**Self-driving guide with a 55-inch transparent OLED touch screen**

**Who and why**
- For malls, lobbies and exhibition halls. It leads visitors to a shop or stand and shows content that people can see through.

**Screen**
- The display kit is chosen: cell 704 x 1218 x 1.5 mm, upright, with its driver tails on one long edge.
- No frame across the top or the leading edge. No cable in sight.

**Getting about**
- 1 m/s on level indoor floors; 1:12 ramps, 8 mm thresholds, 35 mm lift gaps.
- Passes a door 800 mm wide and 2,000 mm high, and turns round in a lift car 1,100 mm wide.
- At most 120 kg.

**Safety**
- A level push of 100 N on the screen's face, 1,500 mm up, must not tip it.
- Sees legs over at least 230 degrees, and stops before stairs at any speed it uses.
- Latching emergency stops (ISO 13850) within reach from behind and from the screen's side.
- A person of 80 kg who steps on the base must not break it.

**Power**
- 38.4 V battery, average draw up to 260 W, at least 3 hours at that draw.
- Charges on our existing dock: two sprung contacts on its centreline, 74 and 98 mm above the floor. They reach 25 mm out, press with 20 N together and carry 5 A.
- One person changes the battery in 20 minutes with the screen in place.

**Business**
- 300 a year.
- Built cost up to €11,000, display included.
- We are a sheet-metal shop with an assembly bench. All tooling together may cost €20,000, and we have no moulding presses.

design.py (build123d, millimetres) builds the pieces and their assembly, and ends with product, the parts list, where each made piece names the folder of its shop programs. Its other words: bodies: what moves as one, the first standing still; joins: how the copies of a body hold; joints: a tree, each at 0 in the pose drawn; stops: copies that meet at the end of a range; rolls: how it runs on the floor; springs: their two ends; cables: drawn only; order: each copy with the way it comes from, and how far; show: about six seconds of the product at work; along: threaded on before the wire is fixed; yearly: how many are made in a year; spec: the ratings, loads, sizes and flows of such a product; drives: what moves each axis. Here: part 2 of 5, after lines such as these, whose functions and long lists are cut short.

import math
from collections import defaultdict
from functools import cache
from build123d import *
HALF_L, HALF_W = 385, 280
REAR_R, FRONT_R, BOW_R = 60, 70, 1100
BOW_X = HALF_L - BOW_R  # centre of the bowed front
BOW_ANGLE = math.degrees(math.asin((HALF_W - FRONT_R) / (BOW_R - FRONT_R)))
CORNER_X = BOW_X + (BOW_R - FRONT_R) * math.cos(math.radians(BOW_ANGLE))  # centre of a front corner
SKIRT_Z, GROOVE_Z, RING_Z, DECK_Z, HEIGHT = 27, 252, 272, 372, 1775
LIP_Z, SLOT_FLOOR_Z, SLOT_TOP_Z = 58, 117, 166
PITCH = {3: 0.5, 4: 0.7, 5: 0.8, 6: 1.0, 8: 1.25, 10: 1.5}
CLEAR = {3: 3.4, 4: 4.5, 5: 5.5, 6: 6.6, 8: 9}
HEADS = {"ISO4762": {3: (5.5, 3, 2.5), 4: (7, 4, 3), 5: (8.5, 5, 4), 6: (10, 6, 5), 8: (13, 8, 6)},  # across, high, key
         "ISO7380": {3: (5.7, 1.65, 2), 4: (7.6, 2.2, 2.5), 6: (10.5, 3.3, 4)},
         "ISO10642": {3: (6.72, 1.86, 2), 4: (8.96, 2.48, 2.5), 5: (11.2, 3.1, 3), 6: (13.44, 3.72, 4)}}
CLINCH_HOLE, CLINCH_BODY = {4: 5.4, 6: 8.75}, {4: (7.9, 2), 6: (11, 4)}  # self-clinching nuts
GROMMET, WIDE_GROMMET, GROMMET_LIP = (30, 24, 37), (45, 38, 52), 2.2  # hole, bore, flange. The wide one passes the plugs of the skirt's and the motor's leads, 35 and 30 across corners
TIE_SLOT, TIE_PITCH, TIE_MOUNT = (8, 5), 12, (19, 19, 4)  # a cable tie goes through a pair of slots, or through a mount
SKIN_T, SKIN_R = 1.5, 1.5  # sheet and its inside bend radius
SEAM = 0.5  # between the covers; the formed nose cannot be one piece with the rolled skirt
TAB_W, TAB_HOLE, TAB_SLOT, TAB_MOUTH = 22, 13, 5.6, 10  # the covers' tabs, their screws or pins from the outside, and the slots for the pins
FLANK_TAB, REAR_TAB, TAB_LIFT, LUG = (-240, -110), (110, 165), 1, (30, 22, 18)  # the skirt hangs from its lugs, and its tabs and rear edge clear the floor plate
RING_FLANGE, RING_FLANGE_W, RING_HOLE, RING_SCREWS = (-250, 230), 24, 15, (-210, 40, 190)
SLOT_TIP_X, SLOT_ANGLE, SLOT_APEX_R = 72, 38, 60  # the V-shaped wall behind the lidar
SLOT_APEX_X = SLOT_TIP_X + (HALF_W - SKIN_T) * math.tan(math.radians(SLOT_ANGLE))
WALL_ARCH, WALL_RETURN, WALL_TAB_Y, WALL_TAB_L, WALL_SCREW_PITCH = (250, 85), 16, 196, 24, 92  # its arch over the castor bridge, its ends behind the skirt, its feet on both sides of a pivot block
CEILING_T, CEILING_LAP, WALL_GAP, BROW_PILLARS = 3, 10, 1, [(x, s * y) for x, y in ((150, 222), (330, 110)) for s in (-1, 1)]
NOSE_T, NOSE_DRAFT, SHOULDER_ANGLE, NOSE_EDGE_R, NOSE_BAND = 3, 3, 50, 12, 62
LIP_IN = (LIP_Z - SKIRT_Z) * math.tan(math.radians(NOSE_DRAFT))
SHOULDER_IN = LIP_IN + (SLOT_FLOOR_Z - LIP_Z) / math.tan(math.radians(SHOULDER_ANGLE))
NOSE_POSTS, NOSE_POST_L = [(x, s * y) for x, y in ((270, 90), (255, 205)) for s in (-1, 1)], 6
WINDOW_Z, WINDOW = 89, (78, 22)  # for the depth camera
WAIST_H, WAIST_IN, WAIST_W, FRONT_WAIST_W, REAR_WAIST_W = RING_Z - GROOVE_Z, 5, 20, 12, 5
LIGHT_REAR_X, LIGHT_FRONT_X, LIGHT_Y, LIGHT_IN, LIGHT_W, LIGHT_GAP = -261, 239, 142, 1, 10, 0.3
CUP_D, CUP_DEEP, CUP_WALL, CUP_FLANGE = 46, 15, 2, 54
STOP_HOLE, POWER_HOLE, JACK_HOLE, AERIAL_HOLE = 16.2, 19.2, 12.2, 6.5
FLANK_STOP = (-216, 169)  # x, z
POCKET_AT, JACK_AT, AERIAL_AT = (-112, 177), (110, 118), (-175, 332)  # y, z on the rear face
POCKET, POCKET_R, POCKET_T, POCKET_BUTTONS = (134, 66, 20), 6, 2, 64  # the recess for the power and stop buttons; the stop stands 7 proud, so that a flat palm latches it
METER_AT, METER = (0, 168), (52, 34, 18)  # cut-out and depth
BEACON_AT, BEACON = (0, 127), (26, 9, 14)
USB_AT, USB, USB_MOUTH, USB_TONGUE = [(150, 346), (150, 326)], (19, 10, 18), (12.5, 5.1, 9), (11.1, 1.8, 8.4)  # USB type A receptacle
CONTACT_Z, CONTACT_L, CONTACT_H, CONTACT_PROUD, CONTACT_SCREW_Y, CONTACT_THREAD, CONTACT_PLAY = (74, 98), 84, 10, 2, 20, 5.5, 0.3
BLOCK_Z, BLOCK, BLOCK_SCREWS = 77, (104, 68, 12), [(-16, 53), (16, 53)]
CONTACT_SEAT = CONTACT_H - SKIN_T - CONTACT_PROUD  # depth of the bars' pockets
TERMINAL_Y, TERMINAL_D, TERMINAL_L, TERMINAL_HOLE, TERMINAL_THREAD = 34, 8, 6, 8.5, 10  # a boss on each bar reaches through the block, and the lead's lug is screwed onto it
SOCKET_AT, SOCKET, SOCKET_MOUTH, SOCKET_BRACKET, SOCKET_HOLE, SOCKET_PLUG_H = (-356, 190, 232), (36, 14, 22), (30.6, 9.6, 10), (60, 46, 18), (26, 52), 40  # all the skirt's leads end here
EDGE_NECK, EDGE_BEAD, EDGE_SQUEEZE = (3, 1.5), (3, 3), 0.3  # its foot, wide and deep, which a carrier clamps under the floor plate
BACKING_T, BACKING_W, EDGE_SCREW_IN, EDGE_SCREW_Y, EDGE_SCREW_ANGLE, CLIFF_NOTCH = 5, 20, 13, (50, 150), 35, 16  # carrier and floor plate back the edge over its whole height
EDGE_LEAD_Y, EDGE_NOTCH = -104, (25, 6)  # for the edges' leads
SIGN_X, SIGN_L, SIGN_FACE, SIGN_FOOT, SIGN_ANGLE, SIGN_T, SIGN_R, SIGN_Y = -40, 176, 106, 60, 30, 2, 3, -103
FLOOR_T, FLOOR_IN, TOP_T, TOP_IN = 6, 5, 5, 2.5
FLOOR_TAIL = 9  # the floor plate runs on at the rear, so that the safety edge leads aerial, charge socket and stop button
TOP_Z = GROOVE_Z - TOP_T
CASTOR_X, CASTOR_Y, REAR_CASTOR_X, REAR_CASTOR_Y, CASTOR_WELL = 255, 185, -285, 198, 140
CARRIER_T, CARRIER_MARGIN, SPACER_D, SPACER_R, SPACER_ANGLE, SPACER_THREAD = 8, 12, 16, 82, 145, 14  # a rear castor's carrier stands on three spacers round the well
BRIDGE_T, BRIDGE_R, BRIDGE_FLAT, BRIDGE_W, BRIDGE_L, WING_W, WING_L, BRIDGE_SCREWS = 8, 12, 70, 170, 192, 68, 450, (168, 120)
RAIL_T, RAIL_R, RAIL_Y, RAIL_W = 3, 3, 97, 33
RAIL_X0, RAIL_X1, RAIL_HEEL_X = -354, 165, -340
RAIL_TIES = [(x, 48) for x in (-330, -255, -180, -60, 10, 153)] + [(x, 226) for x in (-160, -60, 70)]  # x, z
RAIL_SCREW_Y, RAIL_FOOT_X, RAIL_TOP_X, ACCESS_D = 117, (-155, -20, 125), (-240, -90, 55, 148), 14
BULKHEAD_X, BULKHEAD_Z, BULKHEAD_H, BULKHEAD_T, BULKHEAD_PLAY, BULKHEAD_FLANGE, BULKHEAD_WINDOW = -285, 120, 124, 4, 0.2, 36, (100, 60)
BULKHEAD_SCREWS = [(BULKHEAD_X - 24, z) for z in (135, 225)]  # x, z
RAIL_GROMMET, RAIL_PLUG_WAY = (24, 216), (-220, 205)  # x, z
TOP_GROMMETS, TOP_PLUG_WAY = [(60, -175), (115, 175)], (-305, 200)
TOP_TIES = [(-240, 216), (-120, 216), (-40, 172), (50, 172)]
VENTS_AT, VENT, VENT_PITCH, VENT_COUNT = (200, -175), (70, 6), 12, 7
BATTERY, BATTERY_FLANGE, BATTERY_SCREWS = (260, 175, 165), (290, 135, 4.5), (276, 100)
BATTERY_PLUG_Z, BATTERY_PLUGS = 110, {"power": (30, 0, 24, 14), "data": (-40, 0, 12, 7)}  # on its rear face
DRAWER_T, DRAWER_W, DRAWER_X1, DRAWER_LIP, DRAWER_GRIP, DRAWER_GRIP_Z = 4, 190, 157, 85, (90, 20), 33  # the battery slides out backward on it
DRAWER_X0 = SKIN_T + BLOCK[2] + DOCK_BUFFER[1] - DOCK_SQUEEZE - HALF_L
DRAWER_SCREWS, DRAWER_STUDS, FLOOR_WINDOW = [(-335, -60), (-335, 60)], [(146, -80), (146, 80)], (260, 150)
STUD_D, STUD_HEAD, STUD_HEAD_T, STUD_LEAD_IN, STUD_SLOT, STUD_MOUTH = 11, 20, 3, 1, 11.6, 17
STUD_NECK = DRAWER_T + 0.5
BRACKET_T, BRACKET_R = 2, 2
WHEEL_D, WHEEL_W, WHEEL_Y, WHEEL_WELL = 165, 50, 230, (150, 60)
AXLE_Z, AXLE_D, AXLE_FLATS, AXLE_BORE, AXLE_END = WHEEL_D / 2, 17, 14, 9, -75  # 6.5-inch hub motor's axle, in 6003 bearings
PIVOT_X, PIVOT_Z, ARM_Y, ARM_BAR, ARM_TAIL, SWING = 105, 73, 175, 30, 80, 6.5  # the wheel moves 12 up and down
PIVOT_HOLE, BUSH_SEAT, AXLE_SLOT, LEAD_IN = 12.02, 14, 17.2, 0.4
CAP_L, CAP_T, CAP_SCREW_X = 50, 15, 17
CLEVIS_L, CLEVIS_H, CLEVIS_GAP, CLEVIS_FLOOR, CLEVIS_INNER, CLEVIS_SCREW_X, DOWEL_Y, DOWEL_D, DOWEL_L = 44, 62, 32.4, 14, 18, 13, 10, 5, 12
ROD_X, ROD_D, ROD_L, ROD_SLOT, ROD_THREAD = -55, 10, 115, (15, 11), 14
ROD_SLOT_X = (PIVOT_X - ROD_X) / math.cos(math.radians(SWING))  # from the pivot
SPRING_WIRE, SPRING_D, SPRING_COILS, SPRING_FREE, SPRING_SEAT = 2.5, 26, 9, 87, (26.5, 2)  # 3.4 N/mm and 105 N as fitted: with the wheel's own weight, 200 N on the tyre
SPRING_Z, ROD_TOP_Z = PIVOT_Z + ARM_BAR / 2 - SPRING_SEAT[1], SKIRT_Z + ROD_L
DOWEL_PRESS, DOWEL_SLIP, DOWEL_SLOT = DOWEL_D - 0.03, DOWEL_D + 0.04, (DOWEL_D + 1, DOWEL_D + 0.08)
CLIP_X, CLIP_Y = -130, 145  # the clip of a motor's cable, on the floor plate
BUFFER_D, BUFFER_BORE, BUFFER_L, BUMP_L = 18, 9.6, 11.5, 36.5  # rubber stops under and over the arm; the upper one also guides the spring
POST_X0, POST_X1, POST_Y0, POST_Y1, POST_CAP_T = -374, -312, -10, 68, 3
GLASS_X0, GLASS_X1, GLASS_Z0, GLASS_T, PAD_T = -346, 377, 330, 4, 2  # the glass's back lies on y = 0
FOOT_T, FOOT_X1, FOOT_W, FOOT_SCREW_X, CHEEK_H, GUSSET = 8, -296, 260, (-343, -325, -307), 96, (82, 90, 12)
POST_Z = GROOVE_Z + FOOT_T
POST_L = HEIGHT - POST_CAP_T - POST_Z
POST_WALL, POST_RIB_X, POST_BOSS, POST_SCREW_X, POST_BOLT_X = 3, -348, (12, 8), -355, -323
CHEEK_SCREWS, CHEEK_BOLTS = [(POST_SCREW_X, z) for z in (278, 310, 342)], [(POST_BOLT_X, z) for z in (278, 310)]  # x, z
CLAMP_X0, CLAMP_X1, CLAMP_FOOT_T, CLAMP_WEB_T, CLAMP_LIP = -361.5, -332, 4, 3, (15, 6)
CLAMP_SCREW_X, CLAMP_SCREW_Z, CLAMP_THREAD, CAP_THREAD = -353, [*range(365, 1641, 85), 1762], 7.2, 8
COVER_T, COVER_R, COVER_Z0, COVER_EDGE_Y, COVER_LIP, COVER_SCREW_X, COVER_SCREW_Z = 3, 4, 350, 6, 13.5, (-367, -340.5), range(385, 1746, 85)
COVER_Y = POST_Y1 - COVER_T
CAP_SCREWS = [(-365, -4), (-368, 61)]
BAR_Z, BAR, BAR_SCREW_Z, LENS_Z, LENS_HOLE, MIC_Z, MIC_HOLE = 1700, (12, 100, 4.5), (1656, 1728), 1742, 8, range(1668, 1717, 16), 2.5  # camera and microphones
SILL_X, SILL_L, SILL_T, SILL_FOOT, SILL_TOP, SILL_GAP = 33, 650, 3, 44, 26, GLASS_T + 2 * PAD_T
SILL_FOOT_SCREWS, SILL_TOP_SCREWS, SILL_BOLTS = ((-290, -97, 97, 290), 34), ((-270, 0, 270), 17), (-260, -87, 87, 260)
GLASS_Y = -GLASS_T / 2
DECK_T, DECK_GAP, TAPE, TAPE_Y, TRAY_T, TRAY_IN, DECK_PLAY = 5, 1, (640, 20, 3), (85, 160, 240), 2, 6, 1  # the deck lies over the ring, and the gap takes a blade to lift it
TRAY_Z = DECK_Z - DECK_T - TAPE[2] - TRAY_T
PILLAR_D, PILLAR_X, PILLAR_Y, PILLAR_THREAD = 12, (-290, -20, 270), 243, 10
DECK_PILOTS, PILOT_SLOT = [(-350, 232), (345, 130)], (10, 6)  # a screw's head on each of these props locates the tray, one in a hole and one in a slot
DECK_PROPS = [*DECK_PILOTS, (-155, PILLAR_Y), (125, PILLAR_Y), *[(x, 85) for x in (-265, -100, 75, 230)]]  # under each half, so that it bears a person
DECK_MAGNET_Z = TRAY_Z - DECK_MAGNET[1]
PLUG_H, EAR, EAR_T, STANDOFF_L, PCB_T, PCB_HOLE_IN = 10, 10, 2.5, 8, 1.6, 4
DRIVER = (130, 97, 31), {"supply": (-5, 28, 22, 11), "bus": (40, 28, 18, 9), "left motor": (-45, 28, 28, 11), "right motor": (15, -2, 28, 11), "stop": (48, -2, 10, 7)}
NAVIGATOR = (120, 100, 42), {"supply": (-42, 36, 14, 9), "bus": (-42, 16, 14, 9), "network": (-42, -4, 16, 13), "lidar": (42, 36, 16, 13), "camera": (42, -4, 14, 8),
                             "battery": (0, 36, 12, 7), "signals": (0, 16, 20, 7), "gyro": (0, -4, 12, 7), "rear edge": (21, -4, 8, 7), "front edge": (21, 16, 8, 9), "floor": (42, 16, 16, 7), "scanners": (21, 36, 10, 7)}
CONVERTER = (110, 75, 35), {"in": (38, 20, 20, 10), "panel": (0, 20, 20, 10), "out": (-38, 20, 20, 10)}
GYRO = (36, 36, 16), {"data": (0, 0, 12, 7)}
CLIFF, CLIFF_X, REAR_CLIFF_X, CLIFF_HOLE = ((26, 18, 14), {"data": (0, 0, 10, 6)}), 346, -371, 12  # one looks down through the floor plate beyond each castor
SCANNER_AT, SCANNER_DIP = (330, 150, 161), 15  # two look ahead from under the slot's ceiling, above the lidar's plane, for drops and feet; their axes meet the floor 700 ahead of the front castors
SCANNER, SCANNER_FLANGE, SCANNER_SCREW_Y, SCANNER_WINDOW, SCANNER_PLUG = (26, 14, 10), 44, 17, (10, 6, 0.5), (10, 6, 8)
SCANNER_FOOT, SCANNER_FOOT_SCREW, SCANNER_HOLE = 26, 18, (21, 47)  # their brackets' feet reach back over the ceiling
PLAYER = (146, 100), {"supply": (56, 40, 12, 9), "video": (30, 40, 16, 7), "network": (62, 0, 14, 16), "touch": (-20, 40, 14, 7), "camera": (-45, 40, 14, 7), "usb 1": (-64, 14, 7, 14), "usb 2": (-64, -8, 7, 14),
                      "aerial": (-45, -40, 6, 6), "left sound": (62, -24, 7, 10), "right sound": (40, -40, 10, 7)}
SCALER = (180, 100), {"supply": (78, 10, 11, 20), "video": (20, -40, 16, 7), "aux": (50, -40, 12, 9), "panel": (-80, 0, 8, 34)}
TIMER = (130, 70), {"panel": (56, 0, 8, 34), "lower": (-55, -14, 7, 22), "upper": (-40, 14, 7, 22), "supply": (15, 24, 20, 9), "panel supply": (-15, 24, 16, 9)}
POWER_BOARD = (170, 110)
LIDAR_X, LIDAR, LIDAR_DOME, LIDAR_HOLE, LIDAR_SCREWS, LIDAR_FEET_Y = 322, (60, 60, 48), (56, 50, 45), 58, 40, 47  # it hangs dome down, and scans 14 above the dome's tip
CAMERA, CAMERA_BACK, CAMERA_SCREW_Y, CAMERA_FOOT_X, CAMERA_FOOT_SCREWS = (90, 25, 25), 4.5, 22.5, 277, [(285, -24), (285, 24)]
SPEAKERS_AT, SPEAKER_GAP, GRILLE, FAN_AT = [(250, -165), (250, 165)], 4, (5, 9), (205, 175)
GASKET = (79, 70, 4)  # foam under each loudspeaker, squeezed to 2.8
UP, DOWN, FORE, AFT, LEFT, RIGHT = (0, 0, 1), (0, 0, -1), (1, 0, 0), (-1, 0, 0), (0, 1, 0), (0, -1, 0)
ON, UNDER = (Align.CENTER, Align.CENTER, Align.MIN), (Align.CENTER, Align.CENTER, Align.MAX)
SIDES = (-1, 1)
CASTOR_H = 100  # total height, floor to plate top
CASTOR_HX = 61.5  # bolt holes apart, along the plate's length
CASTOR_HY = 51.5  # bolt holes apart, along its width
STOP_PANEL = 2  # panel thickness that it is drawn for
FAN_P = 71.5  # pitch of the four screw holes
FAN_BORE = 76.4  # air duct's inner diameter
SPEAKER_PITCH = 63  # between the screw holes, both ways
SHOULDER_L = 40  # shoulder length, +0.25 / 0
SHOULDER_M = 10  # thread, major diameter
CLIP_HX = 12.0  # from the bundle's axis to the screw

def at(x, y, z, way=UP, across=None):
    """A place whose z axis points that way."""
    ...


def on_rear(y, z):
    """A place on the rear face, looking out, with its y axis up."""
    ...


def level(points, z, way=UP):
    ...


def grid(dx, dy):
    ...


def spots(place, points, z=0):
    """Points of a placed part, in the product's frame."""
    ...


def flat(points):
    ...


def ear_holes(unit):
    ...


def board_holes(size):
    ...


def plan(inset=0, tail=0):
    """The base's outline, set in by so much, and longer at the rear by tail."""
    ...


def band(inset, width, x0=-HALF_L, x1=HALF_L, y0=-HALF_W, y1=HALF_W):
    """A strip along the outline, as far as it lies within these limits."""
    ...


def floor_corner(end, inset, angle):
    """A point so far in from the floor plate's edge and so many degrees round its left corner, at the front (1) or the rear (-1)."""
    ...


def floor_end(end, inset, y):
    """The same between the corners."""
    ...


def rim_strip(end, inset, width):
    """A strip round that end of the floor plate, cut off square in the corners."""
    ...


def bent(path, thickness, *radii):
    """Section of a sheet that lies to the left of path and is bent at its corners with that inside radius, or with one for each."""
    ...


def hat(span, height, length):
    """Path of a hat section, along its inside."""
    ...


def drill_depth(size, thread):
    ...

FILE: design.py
@cache
def tapped(size, thread):
    """A blind tapped hole, down from z = 0, with the drill's run-on and point."""
    core, depth = (size - PITCH[size]) / 2, drill_depth(size, thread)
    with BuildPart() as hole:
        with BuildSketch(Plane.XZ):
            Polygon((0, 0), (0, -depth - 0.6 * core), (core, -depth), (core, -thread), (size / 2, -thread), (size / 2, 0), align=None)
        revolve(axis=Axis.Z)
    return hole.part


def holes(points, diameter):
    """Cuts round holes in the sketch at hand."""
    with Locations(*points):
        Circle(diameter / 2, mode=Mode.SUBTRACT)


def tie_slots(points):
    """Cuts a pair of slots at each point of the sketch at hand, for a tie round cables that run along x."""
    with Locations(*points), GridLocations(0, TIE_PITCH, 1, 2):
        SlotOverall(*TIE_SLOT, mode=Mode.SUBTRACT)


def fork(width, reach, mouth):
    """Adds a slot to the sketch at hand, from the origin out along x, with a flared mouth."""
    flank = [(0, width / 2), (reach / 2, width / 2), (reach, mouth / 2)]
    Circle(width / 2)
    Polygon(*[(x, -y) for x, y in flank], *flank[::-1], align=None)


def fold_flange(edge, length, width):
    """Folds a flange in from a cover's lower edge, between two reliefs. edge: its x axis points inward, its z axis runs along the wall."""
    rise = SKIN_R + 2 * SKIN_T
    section = bent([(0, rise), (0, 0), (width, 0)], SKIN_T, SKIN_R)
    with Locations(edge):
        Box(2 * rise, 2 * rise, length + 2 * SKIN_T, mode=Mode.SUBTRACT)
    extrude(edge * section, amount=length / 2, both=True)


def flank_edge(side, span, z=0):
    return at(sum(span) / 2, side * HALF_W, z, (-side, 0, 0), (0, -side, 0))


def wall_edge(side):
    """The same for the slot wall, between its two feet on that side."""
    slant = math.radians(SLOT_ANGLE)
    inward = Vector(-math.cos(slant), -side * math.sin(slant))
    return Location(Plane((SLOT_APEX_X - WALL_TAB_Y * math.tan(slant), side * WALL_TAB_Y), inward, inward.cross(Vector(UP))))


POWER_HOLES = board_holes(POWER_BOARD) + [(0, s * (POWER_BOARD[1] / 2 - PCB_HOLE_IN)) for s in SIDES]
BRIDGE_TOP_Z = CASTOR_H + BRIDGE_T
CEILING_TOP_Z = SLOT_TOP_Z + CEILING_T
RAIL_FACE = RAIL_Y + RAIL_T
DRIVER_PLACE, NAVIGATOR_PLACE = at(-92, -RAIL_FACE, 145, RIGHT), at(88, -RAIL_FACE, 145, RIGHT)
POWER_PLACE, CONVERTER_PLACE = at(-90, RAIL_FACE, 163, LEFT, AFT), at(92, RAIL_FACE, 145, LEFT, AFT)
GYRO_PLACE = at(50, -RAIL_FACE, 68, RIGHT)
RAIL_UNITS = {-1: [("Servo driver", DRIVER_PLACE, DRIVER), ("Navigation computer", NAVIGATOR_PLACE, NAVIGATOR), ("Inertial unit", GYRO_PLACE, GYRO)], 1: [("Converter", CONVERTER_PLACE, CONVERTER)]}
CLIFFS = [(x, s * y) for x, y in ((CLIFF_X, CASTOR_Y), (REAR_CLIFF_X, REAR_CASTOR_Y)) for s in SIDES]
CLIFF_PLACES = [at(x, y, SKIRT_Z, UP, LEFT) for x, y in CLIFFS]
SCANNER_BRACKETS = [at(SCANNER_AT[0], s * SCANNER_AT[1], CEILING_TOP_Z) for s in SIDES]
SCANNER_SEAT = at(0, 0, SCANNER_AT[2] - CEILING_TOP_Z, FORE) * Rotation(SCANNER_DIP, 0, 0)  # on its bracket
SCANNER_SCREWS, SCANNER_FEET = [(s * SCANNER_SCREW_Y, 0) for s in SIDES], [(-SCANNER_FOOT_SCREW, s * SCANNER_SCREW_Y) for s in SIDES]
PLAYER_PLACE, SCALER_PLACE, TIMER_PLACE = at(-130, -181, GROOVE_Z), at(-10, 181, GROOVE_Z), at(-205, 170, GROOVE_Z)
SHOULDER_NORMAL = (math.sin(math.radians(SHOULDER_ANGLE)), 0, math.cos(math.radians(SHOULDER_ANGLE)))
WINDOW_PLACE = at(HALF_L - LIP_IN - (WINDOW_Z - LIP_Z) / math.tan(math.radians(SHOULDER_ANGLE)), 0, WINDOW_Z, SHOULDER_NORMAL, LEFT)
CAMERA_PLACE = WINDOW_PLACE * Location((0, 0, -CAMERA_BACK - CAMERA[2]))
CUP_PLACE, POCKET_PLACE = at(FLANK_STOP[0], -HALF_W, FLANK_STOP[1], RIGHT), on_rear(*POCKET_AT)
STOP_PLACES = [CUP_PLACE * Location((0, 0, -CUP_DEEP)), POCKET_PLACE * Location((POCKET_BUTTONS / 2, 0, -POCKET[2]))]
SWITCH_PLACE, JACK_PLACE = POCKET_PLACE * Location((-POCKET_BUTTONS / 2, 0, -POCKET[2])), on_rear(*JACK_AT) * Location((0, 0, -SKIN_T))
SOCKET_PLACE = at(*SOCKET_AT, UP, LEFT)
BATTERY_Z, DOCK_BUFFER_Z = SKIRT_Z + DRAWER_T, sum(CONTACT_Z) / 2
BATTERY_REAR = at(-BATTERY[0] / 2, 0, BATTERY_PLUG_Z, AFT)
SILL_PLACES = [at(SILL_X, GLASS_Y + s * SILL_GAP / 2, GROOVE_Z, UP, (s, 0, 0)) for s in SIDES]
CLEVIS_PLACES = [at(PIVOT_X, s * ARM_Y, SKIRT_Z, UP, (s, 0, 0)) for s in SIDES]
CLEVIS_SCREWS, DOWELS = [(s * CLEVIS_SCREW_X, 0) for s in SIDES], [(0, s * DOWEL_Y) for s in SIDES]
CLIP_SCREWS = [(CLIP_X, s * (CLIP_Y + CLIP_HX)) for s in SIDES]
CARRIER_SCREWS = flat(Vector(SPACER_R, 0).rotate(Axis.Z, k * SPACER_ANGLE) for k in (-1, 0, 1))
SPACERS = [(REAR_CASTOR_X + x, s * REAR_CASTOR_Y + y) for s in SIDES for x, y in CARRIER_SCREWS]
BRIDGE_FEET = [(CASTOR_X + x, y) for x, y in grid(*BRIDGE_SCREWS)]
CASTOR_BOLTS = [(x, s * CASTOR_Y + y) for s in SIDES for x, y in grid(CASTOR_HY, CASTOR_HX)]
RAIL_FEET = [(x, s * RAIL_SCREW_Y) for s in SIDES for x in RAIL_FOOT_X]
RAIL_HEELS = [(RAIL_HEEL_X, s * RAIL_SCREW_Y) for s in SIDES]
RAIL_TOPS = [(x, s * RAIL_SCREW_Y) for s in SIDES for x in RAIL_TOP_X]
FOOT_SCREWS = [(x, s * RAIL_SCREW_Y) for s in SIDES for x in FOOT_SCREW_X]
EDGE_LEADS = [floor_end(end, 0, EDGE_LEAD_Y) for end in SIDES]
EDGE_SCREWS = {end: [(x, s * y) for s in SIDES for x, y in (*[floor_end(end, EDGE_SCREW_IN, y) for y in EDGE_SCREW_Y], floor_corner(end, EDGE_SCREW_IN, EDGE_SCREW_ANGLE))] for end in SIDES}
FLOOR_SINKS = [(ROD_X, s * ARM_Y) for s in SIDES] + RAIL_HEELS + SPACERS
SKIRT_PINS = [p for s in SIDES for p in ((FLANK_TAB[1] - TAB_W + TAB_HOLE, s * (HALF_W - TAB_HOLE)), (TAB_HOLE - HALF_L, s * sum(REAR_TAB) / 2))]
FLOOR_DOWELS = [p for place in CLEVIS_PLACES for p in flat(spots(place, DOWELS))] + SKIRT_PINS
WALL_FEET = [p for side in SIDES for s in SIDES for p in flat(spots(wall_edge(side), [(TAB_HOLE, 0)], s * WALL_SCREW_PITCH / 2))]
RING_FEET = [(x, s * (HALF_W - RING_HOLE)) for s in SIDES for x in RING_SCREWS]
LUG_SCREWS, RING_NUTS = [p for p in RING_FEET if p[0] < SLOT_TIP_X], [p for p in RING_FEET if p[0] > SLOT_TIP_X]  # four of the ring's screws go on into the skirt's lugs
PILLARS = [(x, s * PILLAR_Y) for s in SIDES for x in PILLAR_X]
PROPS = [(x, s * y) for s in SIDES for x, y in DECK_PROPS]
SILL_FEET = [p for place in SILL_PLACES for p in flat(spots(place, [(x, SILL_FOOT_SCREWS[1]) for x in SILL_FOOT_SCREWS[0]]))]
SILL_TOPS = [p for place in SILL_PLACES for p in flat(spots(place, [(x, SILL_TOP_SCREWS[1]) for x in SILL_TOP_SCREWS[0]]))]
BOARD_POSTS = [p for place, unit in ((PLAYER_PLACE, PLAYER), (SCALER_PLACE, SCALER), (TIMER_PLACE, TIMER)) for p in flat(spots(place, board_holes(unit[0])))]
FAN_SCREWS = [(FAN_AT[0] + x, FAN_AT[1] + y) for x, y in grid(FAN_P, FAN_P)]
SPEAKER_SCREWS = [(a + x, b + y) for a, b in SPEAKERS_AT for x, y in grid(SPEAKER_PITCH, SPEAKER_PITCH)]
LIDAR_FEET = [(LIDAR_X + x, y) for x, y in grid(LIDAR_SCREWS, 2 * LIDAR_FEET_Y)]
CONTACT_SCREWS = [(s * CONTACT_SCREW_Y, z - BLOCK_Z) for z in CONTACT_Z for s in SIDES]
TERMINALS = [(-TERMINAL_Y, z - BLOCK_Z) for z in CONTACT_Z]


# ---------------------------------------------------------------- Frame

def make_floor_plate():
    outline = plan(FLOOR_IN, FLOOR_TAIL)
    with BuildPart() as plate:
        with BuildSketch():
            add(outline)
            holes([(x, s * y) for x, y in ((CASTOR_X, CASTOR_Y), (REAR_CASTOR_X, REAR_CASTOR_Y)) for s in SIDES], CASTOR_WELL)
            with Locations(*[(0, s * WHEEL_Y) for s in SIDES]):
                RectangleRounded(*WHEEL_WELL, 8, mode=Mode.SUBTRACT)
            RectangleRounded(*FLOOR_WINDOW, 20, mode=Mode.SUBTRACT)  # saves weight; the battery's drawer covers it
            with Locations(*EDGE_LEADS):
                Rectangle(2 * EDGE_NOTCH[0], EDGE_NOTCH[1], mode=Mode.SUBTRACT)
            holes(CLIFFS, CLIFF_HOLE)
            holes(WALL_FEET + EDGE_SCREWS[1] + EDGE_SCREWS[-1] + [p for place in CLIFF_PLACES for p in flat(spots(place, ear_holes(CLIFF)))], 4)
            holes(CLIP_SCREWS, 5)
            holes(BRIDGE_FEET + RAIL_FEET + DRAWER_SCREWS + DRAWER_STUDS + [p for place in CLEVIS_PLACES for p in flat(spots(place, CLEVIS_SCREWS))], 6)
        extrude(amount=FLOOR_T)
        with Locations(*level(FLOOR_DOWELS, FLOOR_T)):
            CounterSinkHole(DOWEL_PRESS / 2, DOWEL_PRESS / 2 + LEAD_IN, FLOOR_T, 90)
        with Locations(*level(FLOOR_SINKS, 0, DOWN)):
            CounterSinkHole(CLEAR[6] / 2, HEADS["ISO10642"][6][0] / 2, FLOOR_T, 90)
    return plate.part


def make_castor_bridge():
    """A hat section whose crown runs out in two wings over the front castors."""
    rise = CASTOR_H - SKIRT_Z
    section = bent(hat(BRIDGE_FLAT + 2 * BRIDGE_R, rise, BRIDGE_L), BRIDGE_T, BRIDGE_R)
    front = lambda points: [(x - CASTOR_X, y) for x, y in points]
    with BuildPart() as bridge:
        extrude(Plane.XZ * section, amount=BRIDGE_W / 2, both=True)
        with BuildSketch(Plane.XY.offset(rise)):
            RectangleRounded(WING_W, WING_L, 8)
        extrude(amount=BRIDGE_T)
        for points, diameter in ((CASTOR_BOLTS, 8), (grid(*BRIDGE_SCREWS), CLEAR[6]), (front(NOSE_POSTS), 3), (front(CAMERA_FOOT_SCREWS), 4)):
            with Locations(*points):
                Hole(diameter / 2)
    return bridge.part


def rail(units, board=None):
    """A channel from floor plate to top plate, which runs back under the post. Its flanges point to +y."""
    height = TOP_Z - SKIRT_Z
    section = bent([(RAIL_W, height), (0, height), (0, 0), (RAIL_W, 0)], RAIL_T, RAIL_R)
    web = lambda points: [(p.X, p.Z - SKIRT_Z) for p in points]
    with BuildPart() as channel:
        extrude(Plane.YZ * section, amount=HALF_L, both=True)
        with BuildSketch(Plane.XZ):
            with Locations((RAIL_X0, 0)):
                Rectangle(RAIL_X1 - RAIL_X0, height, align=Align.MIN)
            holes([(x, z - SKIRT_Z) for x, z in BULKHEAD_SCREWS], CLEAR[5])
            tie_slots([(x, z - SKIRT_Z) for x, z in RAIL_TIES])
            for (x, z), grommet in ((RAIL_GROMMET, GROMMET), (RAIL_PLUG_WAY, WIDE_GROMMET)):
                holes([(x, z - SKIRT_Z)], grommet[0])
            for _, place, unit in units:
                holes(web(spots(place, ear_holes(unit))), CLINCH_HOLE[4])
            if board:
                holes(web(spots(board, POWER_HOLES)), 3)
        extrude(amount=RAIL_W, both=True, mode=Mode.INTERSECT)
        with BuildSketch():
            with Locations((REAR_CASTOR_X, REAR_CASTOR_Y - RAIL_Y)):
                Circle(CASTOR_WELL / 2)
        extrude(amount=RAIL_T, mode=Mode.SUBTRACT)
        for xs, z, diameter in ((RAIL_FOOT_X, 0, CLEAR[6]), ([RAIL_HEEL_X], 0, CLINCH_HOLE[6]), (RAIL_FOOT_X, height, ACCESS_D), (RAIL_TOP_X + FOOT_SCREW_X, height, CLINCH_HOLE[6])):
            with Locations(*[(x, RAIL_SCREW_Y - RAIL_Y, z) for x in xs]):
                Cylinder(diameter / 2, 2 * RAIL_T, mode=Mode.SUBTRACT)
    return channel.part


def make_left_rail():
    return rail(RAIL_UNITS[1], POWER_PLACE)


def make_right_rail():
    channel = rail(RAIL_UNITS[-1])
    with BuildPart() as right:
        add(channel)
        mirror(about=Plane.XZ, mode=Mode.REPLACE)
    return right.part


def make_bulkhead():
    """A channel between the rails, which keeps them square under the post. Four screws free it for a change of battery."""
    half, tail = RAIL_Y - BULKHEAD_PLAY, BULKHEAD_X - BULKHEAD_FLANGE
    section = bent([(tail, -half), (BULKHEAD_X, -half), (BULKHEAD_X, half), (tail, half)], BULKHEAD_T, BULKHEAD_T)
    with BuildPart() as bulkhead:
        extrude(section, amount=BULKHEAD_H, dir=UP)
        with BuildSketch(Plane.YZ.offset(BULKHEAD_X)):
            with Locations((0, BULKHEAD_H / 2)):
                RectangleRounded(*BULKHEAD_WINDOW, 20)
        extrude(amount=-BULKHEAD_T, mode=Mode.SUBTRACT)
        with Locations(*[at(x, 0, z - BULKHEAD_Z, LEFT) for x, z in BULKHEAD_SCREWS]):
            Hole(5 / 2)
    return bulkhead.part


def make_top_plate():
    outline = plan(TOP_IN)
    with BuildPart() as plate:
        with BuildSketch():
            add(outline)
            holes(RAIL_TOPS + FOOT_SCREWS, CLEAR[6])
            holes(PILLARS + PROPS + BROW_PILLARS + LUG_SCREWS, CLEAR[4])
            holes(RING_NUTS, CLINCH_HOLE[4])
            holes(BOARD_POSTS, 3)
            holes(FAN_SCREWS, 4)
            holes(SILL_FEET, 5)
            holes(TOP_GROMMETS, GROMMET[0])
            holes([TOP_PLUG_WAY], WIDE_GROMMET[0])
            holes([FAN_AT], FAN_BORE)
            tie_slots(TOP_TIES)
            with Locations(SOCKET_AT[:2]):
                RectangleRounded(*SOCKET_HOLE, 5, mode=Mode.SUBTRACT)
            with Locations(VENTS_AT), GridLocations(0, VENT_PITCH, 1, VENT_COUNT):
                SlotOverall(*VENT, mode=Mode.SUBTRACT)
        extrude(amount=TOP_T)
    return plate.part


def make_battery_drawer():
    """Slides on the floor plate between the rails. Its forks run under two studs, and its lip is the grip and backs the dock contacts."""
    section = bent([(DRAWER_X0, DRAWER_LIP), (DRAWER_X0, 0), (DRAWER_X1, 0)], DRAWER_T, DRAWER_T)
    with BuildPart() as drawer:
        extrude(Plane.XZ * section, amount=DRAWER_W / 2, both=True)
        with BuildSketch():
            with Locations(*DRAWER_STUDS):
                fork(STUD_SLOT, DRAWER_X1 - DRAWER_STUDS[0][0], STUD_MOUTH)
        extrude(amount=DRAWER_T, mode=Mode.SUBTRACT)
        for points, diameter in ((DRAWER_SCREWS, CLEAR[6]), (grid(*BATTERY_SCREWS), 5)):
            with Locations(*points):
                Hole(diameter / 2)
        with BuildSketch(Plane.YZ.offset(DRAWER_X0)):
            with Locations((0, DRAWER_GRIP_Z)):
                SlotOverall(*DRAWER_GRIP)
            with Locations((0, DOCK_BUFFER_Z - SKIRT_Z)):
                Circle(CLEAR[6] / 2)
        extrude(amount=DRAWER_T, mode=Mode.SUBTRACT)
    return drawer.part


def make_drawer_stud():
    with BuildPart() as stud:
        with Locations((0, 0, STUD_NECK)):
            Cylinder(STUD_HEAD / 2, STUD_HEAD_T, align=ON)
        chamfer(stud.edges().group_by(Axis.Z)[0], STUD_LEAD_IN)
        Cylinder(STUD_D / 2, STUD_NECK, align=ON)
        Hole(CLEAR[6] / 2)
    return stud.part


def make_lidar_bracket():
    section = bent(hat(LIDAR[1] + 2 * BRACKET_R, LIDAR[2], 2 * (LIDAR_FEET_Y + 7)), BRACKET_T, BRACKET_R)
    with BuildPart() as bracket:
        extrude(Plane.YZ * section, amount=LIDAR[0] / 2 - 2, both=True)
        with Locations(*grid(LIDAR_SCREWS, LIDAR_SCREWS), *grid(LIDAR_SCREWS, 2 * LIDAR_FEET_Y)):
            Hole(CLEAR[3] / 2)
    return bracket.part


def make_camera_bracket():
    """Lies on the front bridge and bends down behind the depth camera, parallel to the shoulder."""
    origin = Location((CAMERA_FOOT_X, 0, BRIDGE_TOP_Z)).inverse()
    back = origin * CAMERA_PLACE * Location((0, 0, -BRACKET_T))
    tip = spots(back, [(0, -CAMERA[1] / 2)])[0]
    knee = tip.X + tip.Z / math.tan(math.radians(SHOULDER_ANGLE))
    section = bent([(0, 0), (knee, 0), (tip.X, tip.Z)], BRACKET_T, BRACKET_R)
    with BuildPart() as bracket:
        extrude(Plane.XZ * section, amount=CAMERA_SCREW_Y + 11, both=True)
        with Locations(*[(x - CAMERA_FOOT_X, y) for x, y in CAMERA_FOOT_SCREWS]):
            Hole(CLEAR[4] / 2, 2 * BRACKET_T)
        with Locations(*[back * Location((s * CAMERA_SCREW_Y, 0)) for s in SIDES]):
            Hole(CLEAR[3] / 2, 2 * BRACKET_T)
    return bracket.part


def make_scanner_bracket():
    """Lies on the slot's ceiling and bends down through it, behind a floor scanner."""
    back = SCANNER_SEAT * Location((0, 0, -BRACKET_T))
    tip = spots(back, [(0, -SCANNER[1] / 2)])[0]
    knee = tip.X - tip.Z * math.tan(math.radians(SCANNER_DIP))
    section = bent([(-SCANNER_FOOT, 0), (knee, 0), (tip.X, tip.Z)], BRACKET_T, BRACKET_R)
    with BuildPart() as bracket:
        extrude(Plane.XZ * section, amount=SCANNER_FLANGE / 2, both=True)
        with Locations(*SCANNER_FEET):
            Hole(CLEAR[3] / 2, 2 * BRACKET_T)
        with Locations(*[back * Location(p) for p in SCANNER_SCREWS]):
            Hole(3 / 2, 2 * BRACKET_T)
    return bracket.part


def edge_carrier(end):
    """Lies under the floor plate, flush with its edge. Its rebate and groove grip the foot of a safety edge."""
    outline, neck, bead = rim_strip(end, 0, BACKING_W), rim_strip(end, 0, EDGE_NECK[0]), rim_strip(end, EDGE_NECK[0], EDGE_BEAD[0])
    with BuildPart() as carrier:
        with BuildSketch():
            add(outline)
            with Locations(*[(x - end * BACKING_W / 2, y) for x, y in CLIFFS]):
                SlotCenterToCenter(BACKING_W, CLIFF_NOTCH, mode=Mode.SUBTRACT)
        extrude(amount=BACKING_T)
        for strip, (_, depth) in ((neck, EDGE_NECK), (bead, EDGE_BEAD)):
            extrude(Location((0, 0, BACKING_T)) * strip, amount=depth, dir=DOWN, mode=Mode.SUBTRACT)
        with Locations(*level(EDGE_SCREWS[end], 0, DOWN)):
            CounterSinkHole(CLEAR[4] / 2, HEADS["ISO10642"][4][0] / 2, BACKING_T, 90)
    return carrier.part


def make_front_carrier():
    return edge_carrier(1)


def make_rear_carrier():
    return edge_carrier(-1)


# ---------------------------------------------------------------- Suspension and rear castors

def make_pivot_block():
    """A clevis. The shoulder screw passes the outer cheek (+y) and seats on the inner one. One dowel lies in a hole, the other in a slot."""
    y0, y1, z = -CLEVIS_GAP / 2 - CLEVIS_INNER, SHOULDER_L - CLEVIS_GAP / 2, PIVOT_Z - SKIRT_Z
    with BuildPart() as block:
        with Locations((0, y0, 0)):
            Box(CLEVIS_L, y1 - y0, CLEVIS_H, align=(Align.CENTER, Align.MIN, Align.MIN))
        with Locations((0, 0, CLEVIS_FLOOR)):
            Box(CLEVIS_L, CLEVIS_GAP, CLEVIS_H, align=ON, mode=Mode.SUBTRACT)
        chamfer(block.edges().group_by(Axis.Z)[-1].filter_by(Axis.X).sort_by(Axis.Y)[1:3], 2 * LEAD_IN)
        with Locations(at(0, y1, z, LEFT)):
            CounterSinkHole(PIVOT_HOLE / 2, PIVOT_HOLE / 2 + LEAD_IN, y1, 90)
        with Locations(at(0, 0, z, LEFT)):
            Cylinder(SHOULDER_M / 2, -y0, align=UNDER, mode=Mode.SUBTRACT)
        with Locations(*CLEVIS_SCREWS):
            Hole(CLEAR[6] / 2)
        with Locations(at(*DOWELS[0], 0, DOWN)):
            CounterSinkHole(DOWEL_SLIP / 2, DOWEL_SLIP / 2 + LEAD_IN, CLEVIS_FLOOR, 90)
        with BuildSketch():
            with Locations(DOWELS[1]):
                SlotOverall(*DOWEL_SLOT, rotation=90)
        extrude(amount=CLEVIS_FLOOR, mode=Mode.SUBTRACT)
        chamfer(block.edges(Select.LAST).group_by(Axis.Z)[0], LEAD_IN)
    return block.part


def make_swing_arm():
    """Square bar; the origin lies on the pivot. The axle's flats lie between the slot's floor and the cap, and the spring stands in a seat on the tail."""
    half, axle = ARM_BAR / 2, PIVOT_X
    with BuildPart() as arm:
        with BuildSketch(Plane.XZ):
            Circle(half)
            Rectangle(axle + ARM_TAIL, ARM_BAR, align=(Align.MIN, Align.CENTER))
        extrude(amount=half, both=True)
        with Locations((axle, 0, AXLE_Z - AXLE_FLATS / 2 - PIVOT_Z)):
            Box(AXLE_SLOT, ARM_BAR, ARM_BAR, align=ON, mode=Mode.SUBTRACT)
        chamfer(arm.edges().filter_by(Axis.Y).group_by(Axis.Z)[-1].sort_by_distance((axle, 0, half))[:2], LEAD_IN)
        with Locations(*[at(0, s * half, 0, (0, s, 0)) for s in SIDES]):
            CounterSinkHole(BUSH_SEAT / 2, BUSH_SEAT / 2 + LEAD_IN, ARM_BAR, 90)
        with Locations(*[(axle + s * CAP_SCREW_X, 0) for s in SIDES]):
            Hole(8 / 2)
        with Locations((axle - ROD_X, 0, half)):
            Hole(SPRING_SEAT[0] / 2, SPRING_SEAT[1])
        with BuildSketch():
            with Locations((ROD_SLOT_X, 0)):
                SlotOverall(*ROD_SLOT)
        extrude(amount=half, both=True, mode=Mode.SUBTRACT)
    return arm.part


def make_castor_carrier():
    """The plate over a rear castor; the origin lies on the swivel's axis."""
    bolts, (right, front, left) = grid(CASTOR_HY, CASTOR_HX), CARRIER_SCREWS
    with BuildPart() as carrier:
        with BuildSketch():
            Polygon(right, bolts[2], front, bolts[3], left, align=None)
            offset(amount=CARRIER_MARGIN)
            holes(bolts, 8)
            holes(CARRIER_SCREWS, CLEAR[6])
        extrude(amount=CARRIER_T)
    return carrier.part

def make_carrier_spacer():
    return pillar(SPACER_D, CASTOR_H - SKIRT_Z, SPACER_THREAD, 6, 6)


def make_axle_cap():
    with BuildPart() as cap:
        Box(CAP_L, ARM_BAR, CAP_T, align=ON)
        with Locations(*[(s * CAP_SCREW_X, 0) for s in SIDES]):
            Hole(CLEAR[8] / 2)
    return cap.part


def pillar(diameter, length, thread, top, bottom):
    """Round bar, tapped at both ends with those sizes."""
    ends = [(at(0, 0, length), tapped(top, thread)), (at(0, 0, 0, DOWN), tapped(bottom, thread))]
    with BuildPart() as bar:
        Cylinder(diameter / 2, length, align=ON)
        chamfer(bar.edges().filter_by(GeomType.CIRCLE), 0.5)
        for end, hole in ends:
            with Locations(end):
                add(hole, mode=Mode.SUBTRACT)
    return bar.part


def make_stop_rod():
    return pillar(ROD_D, ROD_L, ROD_THREAD, 6, 6)


def tube(outside, inside, length):
    with BuildPart() as sleeve:
        with BuildSketch():
            Circle(outside / 2)
            Circle(inside / 2, mode=Mode.SUBTRACT)
        extrude(amount=length)
    return sleeve.part


def make_buffer_ring():
    return tube(BUFFER_D, BUFFER_BORE, BUFFER_L)


def make_bump_sleeve():
    return tube(BUFFER_D, BUFFER_BORE, BUMP_L)


def make_wheel_spring():
    return tube(SPRING_D, SPRING_D - 2 * SPRING_WIRE, ROD_TOP_Z - SPRING_Z)


# ---------------------------------------------------------------- Covers

def make_skirt():
    """One strip, rolled round the rear of the base. It slides on from behind, and the slots in its tabs run onto pins in the floor plate."""
    wall, reach = band(0, SKIN_T, x1=SLOT_TIP_X), TAB_W - TAB_HOLE
    rear = lambda points: [(y, z - SKIRT_Z) for y, z in points]
    with BuildPart() as skirt:
        extrude(wall, amount=GROOVE_Z - SEAM - SKIRT_Z, dir=UP)
        with Locations((FLANK_TAB[0], 0, TAB_LIFT)):
            Box(HALF_L, 2 * HALF_L, 2 * TAB_LIFT, align=(Align.MAX, Align.CENTER, Align.MAX), mode=Mode.SUBTRACT)
        for s in SIDES:
            fold_flange(flank_edge(s, FLANK_TAB, TAB_LIFT), FLANK_TAB[1] - FLANK_TAB[0], TAB_W)
            fold_flange(at(-HALF_L, s * sum(REAR_TAB) / 2, TAB_LIFT, RIGHT), REAR_TAB[1] - REAR_TAB[0], TAB_W)
        with BuildSketch(Plane.XY.offset(TAB_LIFT)):
            with Locations(*SKIRT_PINS):
                fork(TAB_SLOT, reach, TAB_MOUTH)
        extrude(amount=SKIN_T, mode=Mode.SUBTRACT)
        with Locations(at(FLANK_STOP[0], -HALF_W, FLANK_STOP[1] - SKIRT_Z, RIGHT)):
            Hole(CUP_D / 2 + 0.15, SKIN_T)
        with BuildSketch(Plane.YZ.offset(-HALF_L)):
            for points, diameter in (([JACK_AT], JACK_HOLE), (BLOCK_SCREWS, CLEAR[4])):
                with Locations(*rear(points)):
                    Circle(diameter / 2)
            for point, size in ((METER_AT, METER), (BEACON_AT, BEACON)):
                with Locations(*rear([point])):
                    Rectangle(*size[:2])
            with Locations(*rear([POCKET_AT])):
                RectangleRounded(*POCKET[:2], POCKET_R)
            with Locations(*rear([(0, z) for z in CONTACT_Z])):
                SlotOverall(CONTACT_L + 4, CONTACT_H + 4)
        extrude(amount=SKIN_T, mode=Mode.SUBTRACT)
    return skirt.part


def make_skirt_lug():
    section = bent([(LUG[1], 0), (0, 0), (0, -LUG[2])], SKIN_T, SKIN_R)
    with BuildPart() as lug:
        extrude(Plane.XZ * section, amount=LUG[0] / 2, both=True)
        with Locations((RING_HOLE - SKIN_T, 0)):
            Hole(CLINCH_HOLE[4] / 2)
    return lug.part


def make_socket_bracket():
    """Holds the socket of the skirt's leads under a hole in the top plate, through which its plug goes in."""
    width, reach, leg = SOCKET_BRACKET
    section = bent([(reach, 0), (0, 0), (0, -leg)], SKIN_T, SKIN_R)
    with BuildPart() as bracket:
        extrude(Plane.XZ * section, amount=width / 2, both=True)
        with Locations((SOCKET_AT[0] + HALF_L - SKIN_T, 0)):
            Box(SOCKET[1], SOCKET[0], SKIN_T, align=UNDER, mode=Mode.SUBTRACT)
    return bracket.part


def make_brow():
    """The band over the lidar slot. With the slot's ceiling it hangs from the top plate, and slides off forward."""
    # a seam in each flank lets both come off with the screen in place
    return slab(band(0, SKIN_T, x0=SLOT_TIP_X + SEAM), GROOVE_Z - SEAM - SLOT_TOP_Z)


def make_brow_pillar():
    return pillar(PILLAR_D, TOP_Z - CEILING_TOP_Z, PILLAR_THREAD, 4, 4)


def slot_vee(ahead, reach):
    """The line of the slot wall's face, moved forward by ahead, out to y = reach on both sides."""
    slant = math.radians(SLOT_ANGLE)
    apex = SLOT_APEX_X + ahead / math.cos(slant)
    return [(apex - reach * math.tan(slant), -reach), (apex, 0), (apex - reach * math.tan(slant), reach)]


def behind_slot(ahead):
    """All that lies behind that line."""
    with BuildSketch() as wedge:
        Polygon(*slot_vee(ahead, HALF_L), align=None)
        fillet(wedge.vertices().sort_by(Axis.X)[-1], SLOT_APEX_R + ahead)
    return wedge.sketch


def make_slot_wall():
    """Stands on the floor plate. Its ends turn back behind the skirt, and take a kick there."""
    vee, slant = slot_vee(0, HALF_W - SKIN_T - SEAM), math.radians(SLOT_ANGLE)
    ends = [(x - WALL_RETURN, y) for x, y in (vee[0], vee[-1])]
    section = bent([ends[0], *vee, ends[1]], SKIN_T, SKIN_R, SLOT_APEX_R - SKIN_T, SKIN_R)
    with BuildPart() as wall:
        extrude(section, amount=SLOT_TOP_Z - WALL_GAP - SKIRT_Z, dir=UP)
        with BuildSketch():
            Polygon((0, 0), (SLOT_APEX_X, 0), *[(SLOT_APEX_X - WALL_ARCH[0] / 2 * math.tan(slant) + d * math.cos(slant), WALL_ARCH[0] / 2 + d * math.sin(slant)) for d in (SKIN_T, -2 * SKIN_T)], align=None)
            mirror(about=Plane.XZ)
        extrude(amount=WALL_ARCH[1], mode=Mode.SUBTRACT)
        for side in SIDES:
            for s in SIDES:
                fold_flange(wall_edge(side) * Location((0, 0, s * WALL_SCREW_PITCH / 2)), WALL_TAB_L, TAB_W)
        with Locations(*WALL_FEET):
            Hole(CLEAR[4] / 2, SKIN_T)
    return wall.part


def make_slot_ceiling():
    outline, wedge = plan(SKIN_T), behind_slot(-CEILING_LAP)
    pitch = GRILLE[1]
    grille = [(i * pitch, j * pitch) for i in range(-3, 4) for j in range(-3, 4) if math.hypot(i, j) < 3.3]
    with BuildPart() as ceiling:
        with BuildSketch():
            add(outline)
            add(wedge, mode=Mode.SUBTRACT)
            with Locations((SLOT_TIP_X + SEAM, 0)):
                Rectangle(2 * HALF_L, 2 * HALF_L, align=(Align.MAX, Align.CENTER), mode=Mode.SUBTRACT)
            holes([(LIDAR_X, 0)], LIDAR_HOLE)
            holes(LIDAR_FEET + SPEAKER_SCREWS + [p for place in SCANNER_BRACKETS for p in flat(spots(place, SCANNER_FEET))], 3)
            with Locations(*[(SCANNER_AT[0] + SCANNER[2] / 2, s * SCANNER_AT[1]) for s in SIDES]):
                RectangleRounded(*SCANNER_HOLE, 2, mode=Mode.SUBTRACT)
            holes([(a + x, b + y) for a, b in SPEAKERS_AT for x, y in grille], GRILLE[0])
        extrude(amount=CEILING_T)
        with Locations(*level(BROW_PILLARS, 0, DOWN)):
            CounterSinkHole(CLEAR[4] / 2, HEADS["ISO10642"][4][0] / 2, CEILING_T, 90)
    return ceiling.part


def nose_line(below=0):
    """The nose's skin in section: distance in from the outline, and height above its lower edge."""
    return [(-below * math.tan(math.radians(NOSE_DRAFT)), -below), (LIP_IN, LIP_Z - SKIRT_Z), (SHOULDER_IN, SLOT_FLOOR_Z - SKIRT_Z), (NOSE_BAND, SLOT_FLOOR_Z - SKIRT_Z)]


def round_the_front(section, start, z0, z1):
    """Runs a section along the flanks from x = start and round the front, and fills its middle between two heights."""
    middle = plan(NOSE_BAND)
    with BuildPart() as front:
        flank = Plane((CORNER_X, HALF_W, 0), RIGHT, AFT) * section
        extrude(flank, amount=CORNER_X - start, dir=AFT)
        revolve(flank, Axis((CORNER_X, HALF_W - FRONT_R, 0), DOWN), 90 - BOW_ANGLE)
        mirror(about=Plane.XZ)
        bow = Axis((BOW_X, 0, 0), UP)
        revolve((Plane((HALF_L, 0, 0), AFT, LEFT) * section).rotate(bow, -BOW_ANGLE), bow, 2 * BOW_ANGLE)
        extrude(Location((0, 0, z0)) * middle, amount=z1 - z0, dir=UP)
        split(bisect_by=Plane.YZ.offset(start))
    return front.part


def make_nose():
    """Lip, shoulder and floor of the lidar slot: one vacuum-formed skin."""
    top = SLOT_FLOOR_Z - SKIRT_Z
    skin = round_the_front(bent(nose_line(5)[::-1], NOSE_T, NOSE_EDGE_R - NOSE_T), SLOT_TIP_X + SEAM, top - NOSE_T, top)
    wedge = behind_slot(SEAM)
    with BuildPart() as nose:
        add(skin)
        split(bisect_by=Plane.XY)
        extrude(wedge, amount=2 * top, both=True, mode=Mode.SUBTRACT)
        with Locations(*NOSE_POSTS):
            Hole(CLEAR[3] / 2)
        with BuildSketch(Location((0, 0, -SKIRT_Z)) * WINDOW_PLACE):
            SlotOverall(*WINDOW)
        extrude(amount=3 * NOSE_T, both=True, mode=Mode.SUBTRACT)
    return nose.part


def make_upper_ring():
    """One strip, rolled round the base and welded at the middle of the front."""
    wall = band(0, SKIN_T)
    with BuildPart() as ring:
        extrude(wall, amount=DECK_Z - DECK_T - DECK_GAP - RING_Z)
        for s in SIDES:
            fold_flange(flank_edge(s, RING_FLANGE), RING_FLANGE[1] - RING_FLANGE[0], RING_FLANGE_W)
        with Locations(*RING_FEET):
            Hole(CLEAR[4] / 2, SKIN_T)
        with BuildSketch(Plane.YZ.offset(-HALF_L)):
            with Locations((AERIAL_AT[0], AERIAL_AT[1] - RING_Z)):
                Circle(AERIAL_HOLE / 2)
            with Locations(*[(y, z - RING_Z) for y, z in USB_AT]):
                Rectangle(*USB[:2])
        extrude(amount=SKIN_T, mode=Mode.SUBTRACT)
    return ring.part


def slab(outline, height):
    with BuildPart() as piece:
        extrude(outline, amount=height, dir=UP)
    return piece.part


def make_flank_waist():
    """The back of the light groove, and the spacer that the upper ring stands on."""
    with BuildPart() as bar:
        with Locations((LIGHT_REAR_X + LIGHT_GAP, 0, 0)):
            Box(LIGHT_FRONT_X - LIGHT_REAR_X - 2 * LIGHT_GAP, WAIST_W, WAIST_H, align=(Align.MIN, Align.CENTER, Align.MIN))
        with Locations(*[(x, 0) for x in RING_SCREWS]):
            Hole(CLEAR[4] / 2)
    return bar.part


def make_front_waist():
    return slab(band(WAIST_IN, FRONT_WAIST_W, x0=0, y0=LIGHT_GAP - LIGHT_Y, y1=LIGHT_Y - LIGHT_GAP), WAIST_H)


def make_rear_waist():
    with BuildPart() as bar:
        Box(REAR_WAIST_W, 2 * (LIGHT_Y - LIGHT_GAP), WAIST_H, align=ON)
    return bar.part


def make_front_diffuser():
    return slab(band(LIGHT_IN, LIGHT_W, x0=LIGHT_FRONT_X, y0=LIGHT_Y), WAIST_H)


def make_rear_diffuser():
    return slab(band(LIGHT_IN, LIGHT_W, x1=LIGHT_REAR_X, y0=LIGHT_Y), WAIST_H)


def make_stop_cup():
    """Sinks a stop button into the skirt as far as its collar and stem; the head stands out for a palm or a foot. Its flange is welded on inside."""
    with BuildPart() as cup:
        Cylinder(CUP_D / 2, CUP_DEEP + STOP_PANEL, align=UNDER)
        with Locations((0, 0, -SKIN_T)):
            Cylinder(CUP_FLANGE / 2, CUP_WALL, align=UNDER)
        Cylinder(CUP_D / 2 - CUP_WALL, CUP_DEEP, align=UNDER, mode=Mode.SUBTRACT)
        Hole(STOP_HOLE / 2)
    return cup.part


def make_button_pocket():
    """A box folded from one blank, open toward z = 0. Its long walls close the corners."""
    width, height, depth = POCKET
    half_w, half_h, rim, bend = width / 2, height / 2, -SKIN_T, BRACKET_R + POCKET_T
    across, along = (bent([(half, rim), (half, -depth), (-half, -depth), (-half, rim)], POCKET_T, BRACKET_R) for half in (half_h, half_w))
    with BuildPart() as pocket:
        extrude(Plane.YZ * across, amount=half_w - bend, both=True)
        extrude(Plane.XZ * along, amount=half_h - bend, both=True)
        with Locations(*[(0, s * (half_h + POCKET_T / 2), rim) for s in SIDES]):
            Box(width + 2 * POCKET_T, POCKET_T, depth + rim - bend, align=UNDER)
        with Locations(*[(s * (half_w + POCKET_T / 2), 0, rim) for s in SIDES]):
            Box(POCKET_T, height - 2 * SEAM, depth + rim - bend, align=UNDER)
        for side, diameter in zip(SIDES, (POWER_HOLE, STOP_HOLE)):
            with Locations((side * POCKET_BUTTONS / 2, 0)):
                Hole(diameter / 2 + 0.1)
    return pocket.part


def make_speaker_gasket():
    return tube(*GASKET)


def make_contact_block():
    with BuildPart() as block:
        Box(*BLOCK, align=UNDER)
        with BuildSketch():
            with Locations(*[(0, z - BLOCK_Z) for z in CONTACT_Z]):
                SlotOverall(CONTACT_L + CONTACT_PLAY, CONTACT_H + CONTACT_PLAY)
        extrude(amount=-CONTACT_SEAT, mode=Mode.SUBTRACT)
        chamfer([edge for mouth in block.faces().sort_by(Axis.Z)[-1].inner_wires() for edge in mouth.edges()], LEAD_IN)
        with Locations(*CONTACT_SCREWS):
            Hole(CLEAR[3] / 2)
        with Locations(*TERMINALS):
            Hole(TERMINAL_HOLE / 2)
        with Locations(*[(y, z - BLOCK_Z) for y, z in BLOCK_SCREWS]):
            Hole(4 / 2)
    return block.part


def make_contact_bar():
    hole, terminal_hole = tapped(3, CONTACT_THREAD), tapped(4, TERMINAL_THREAD)
    with BuildPart() as bar:
        with BuildSketch():
            SlotOverall(CONTACT_L, CONTACT_H)
        extrude(amount=CONTACT_H)
        with Locations(*[at(s * CONTACT_SCREW_Y, 0, 0, DOWN) for s in SIDES]):
            add(hole, mode=Mode.SUBTRACT)
        with Locations(at(-TERMINAL_Y, 0, -TERMINAL_L, DOWN)):
            Cylinder(TERMINAL_D / 2, TERMINAL_L, align=UNDER)
            add(terminal_hole, mode=Mode.SUBTRACT)
    return bar.part


def make_sign():
    slant = math.radians(SIGN_ANGLE)
    section = bent([(SIGN_FACE * math.cos(slant), SIGN_FACE * math.sin(slant)), (0, 0), (SIGN_FOOT, 0)], SIGN_T, SIGN_R)
    with BuildPart() as sign:
        extrude(Plane.YZ * section, amount=SIGN_L / 2, both=True)
    return sign.part


# ---------------------------------------------------------------- Deck

def make_deck_pillar():
    return pillar(PILLAR_D, DECK_MAGNET_Z - GROOVE_Z, PILLAR_THREAD, 3, 4)


def make_deck_prop():
    return pillar(PILLAR_D, TRAY_Z - GROOVE_Z, PILLAR_THREAD, 3, 4)


def deck_half(side, inset, gap, play):
    """The outline on one side of the glass, gap from its middle, notched for glass and post."""
    outline = plan(inset)
    with BuildSketch() as half:
        add(outline)
        with Locations((0, GLASS_Y + side * (gap + HALF_L))):
            Rectangle(3 * HALF_L, 2 * HALF_L, mode=Mode.INTERSECT)
        with Locations(((POST_X0 + POST_X1) / 2, (POST_Y0 + POST_Y1) / 2)):
            Rectangle(POST_X1 - POST_X0 + 2 * play, POST_Y1 - POST_Y0 + 2 * play, mode=Mode.SUBTRACT)
        with Locations(((GLASS_X0 + GLASS_X1) / 2, GLASS_Y)):
            Rectangle(GLASS_X1 - GLASS_X0 + 2 * play, GLASS_T + 2 * play, mode=Mode.SUBTRACT)
    return half.sketch


def tray(side):
    """The steel back of a half of the deck, which lies on the props and is drawn down by the magnets."""
    outline, (hole, slot) = deck_half(side, TRAY_IN, SILL_GAP, 2 * DECK_PLAY), [(x, side * y) for x, y in DECK_PILOTS]
    with BuildPart() as sheet:
        with BuildSketch():
            add(outline)
            with Locations((POST_X0, (POST_Y0 + POST_Y1) / 2)):  # the post's notch is open to the rear
                Rectangle(POST_X1 - POST_X0, POST_Y1 - POST_Y0 + 4 * DECK_PLAY, mode=Mode.SUBTRACT)
            holes([hole], PILOT_SLOT[1])
            with Locations(slot):
                SlotOverall(*PILOT_SLOT, mode=Mode.SUBTRACT)
        extrude(amount=TRAY_T, dir=UP)
    return sheet.part


def make_left_tray():
    return tray(1)


def make_right_tray():
    return tray(-1)


def make_left_deck():
    return slab(deck_half(1, 0, 0.3, DECK_PLAY), DECK_T)


def make_right_deck():
    return slab(deck_half(-1, 0, 0.3, DECK_PLAY), DECK_T)


# ---------------------------------------------------------------- Post and sill

def post_section():
    face, rear, boss = -GLASS_T - PAD_T, POST_X0 + POST_WALL, POST_X0 + POST_BOSS[0]
    with BuildSketch() as section:
        Polygon((POST_X0, POST_Y0), (POST_X1, POST_Y0), (POST_X1, face), (POST_RIB_X, face), (POST_RIB_X, PAD_T), (rear, PAD_T), (rear, COVER_Y - POST_BOSS[1]),
                (boss, COVER_Y - POST_BOSS[1]), (boss, COVER_Y), (POST_X0, COVER_Y), align=None)
        fillet(section.vertices(), 1)
    return section.sketch


def make_post_body():
    section, clamp_hole, cap_hole = post_section(), tapped(4, CLAMP_THREAD), tapped(3, CAP_THREAD)
    with BuildPart() as post:
        extrude(section, amount=POST_L, dir=UP)
        with Locations(*[at(CLAMP_SCREW_X, PAD_T, z - POST_Z, LEFT) for z in CLAMP_SCREW_Z]):
            add(clamp_hole, mode=Mode.SUBTRACT)
        with Locations(*[at(x, y, POST_L) for x, y in CAP_SCREWS]):
            add(cap_hole, mode=Mode.SUBTRACT)
        for points, diameter in ((CHEEK_SCREWS, 8), (CHEEK_BOLTS, CLEAR[8]), ([(POST_SCREW_X, LENS_Z)], LENS_HOLE), ([(POST_SCREW_X, z) for z in MIC_Z], MIC_HOLE)):
            with Locations(*[at(x, POST_Y0, z - POST_Z, RIGHT) for x, z in points]):
                Hole(diameter / 2, PAD_T - POST_Y0)
        with Locations(*[at(COVER_SCREW_X[0], COVER_Y, z - POST_Z, LEFT) for z in COVER_SCREW_Z]):
            Hole(4 / 2, POST_BOSS[1])
    return post.part


def clamp_section():
    web, lip, foot = CLAMP_X1 - CLAMP_WEB_T, CLAMP_X1 - CLAMP_LIP[0], PAD_T + CLAMP_FOOT_T
    with BuildSketch() as section:
        Polygon((CLAMP_X0, PAD_T), (CLAMP_X1, PAD_T), (CLAMP_X1, COVER_Y), (lip, COVER_Y), (lip, COVER_Y - CLAMP_LIP[1]), (web, COVER_Y - CLAMP_LIP[1]), (web, foot), (CLAMP_X0, foot), align=None)
        fillet(section.vertices(), 0.5)
    return section.sketch


def make_post_clamp():
    """Its foot clamps the glass, its web carries the source boards, and its lip takes the cover, which closes the post into a box."""
    section = clamp_section()
    with BuildPart() as clamp:
        extrude(section, amount=POST_L, dir=UP)
        for x, heights, diameter in ((CLAMP_SCREW_X, CLAMP_SCREW_Z, CLEAR[4]), (POST_SCREW_X, BAR_SCREW_Z, 3), (POST_SCREW_X, [LENS_Z], LENS_HOLE), (POST_SCREW_X, MIC_Z, MIC_HOLE)):
            with Locations(*[at(x, PAD_T, z - POST_Z, RIGHT) for z in heights]):
                Hole(diameter / 2, CLAMP_FOOT_T)
        with Locations(*[at(COVER_SCREW_X[1], COVER_Y, z - POST_Z, LEFT) for z in COVER_SCREW_Z]):
            Hole(4 / 2, CLAMP_LIP[1])
    return clamp.part
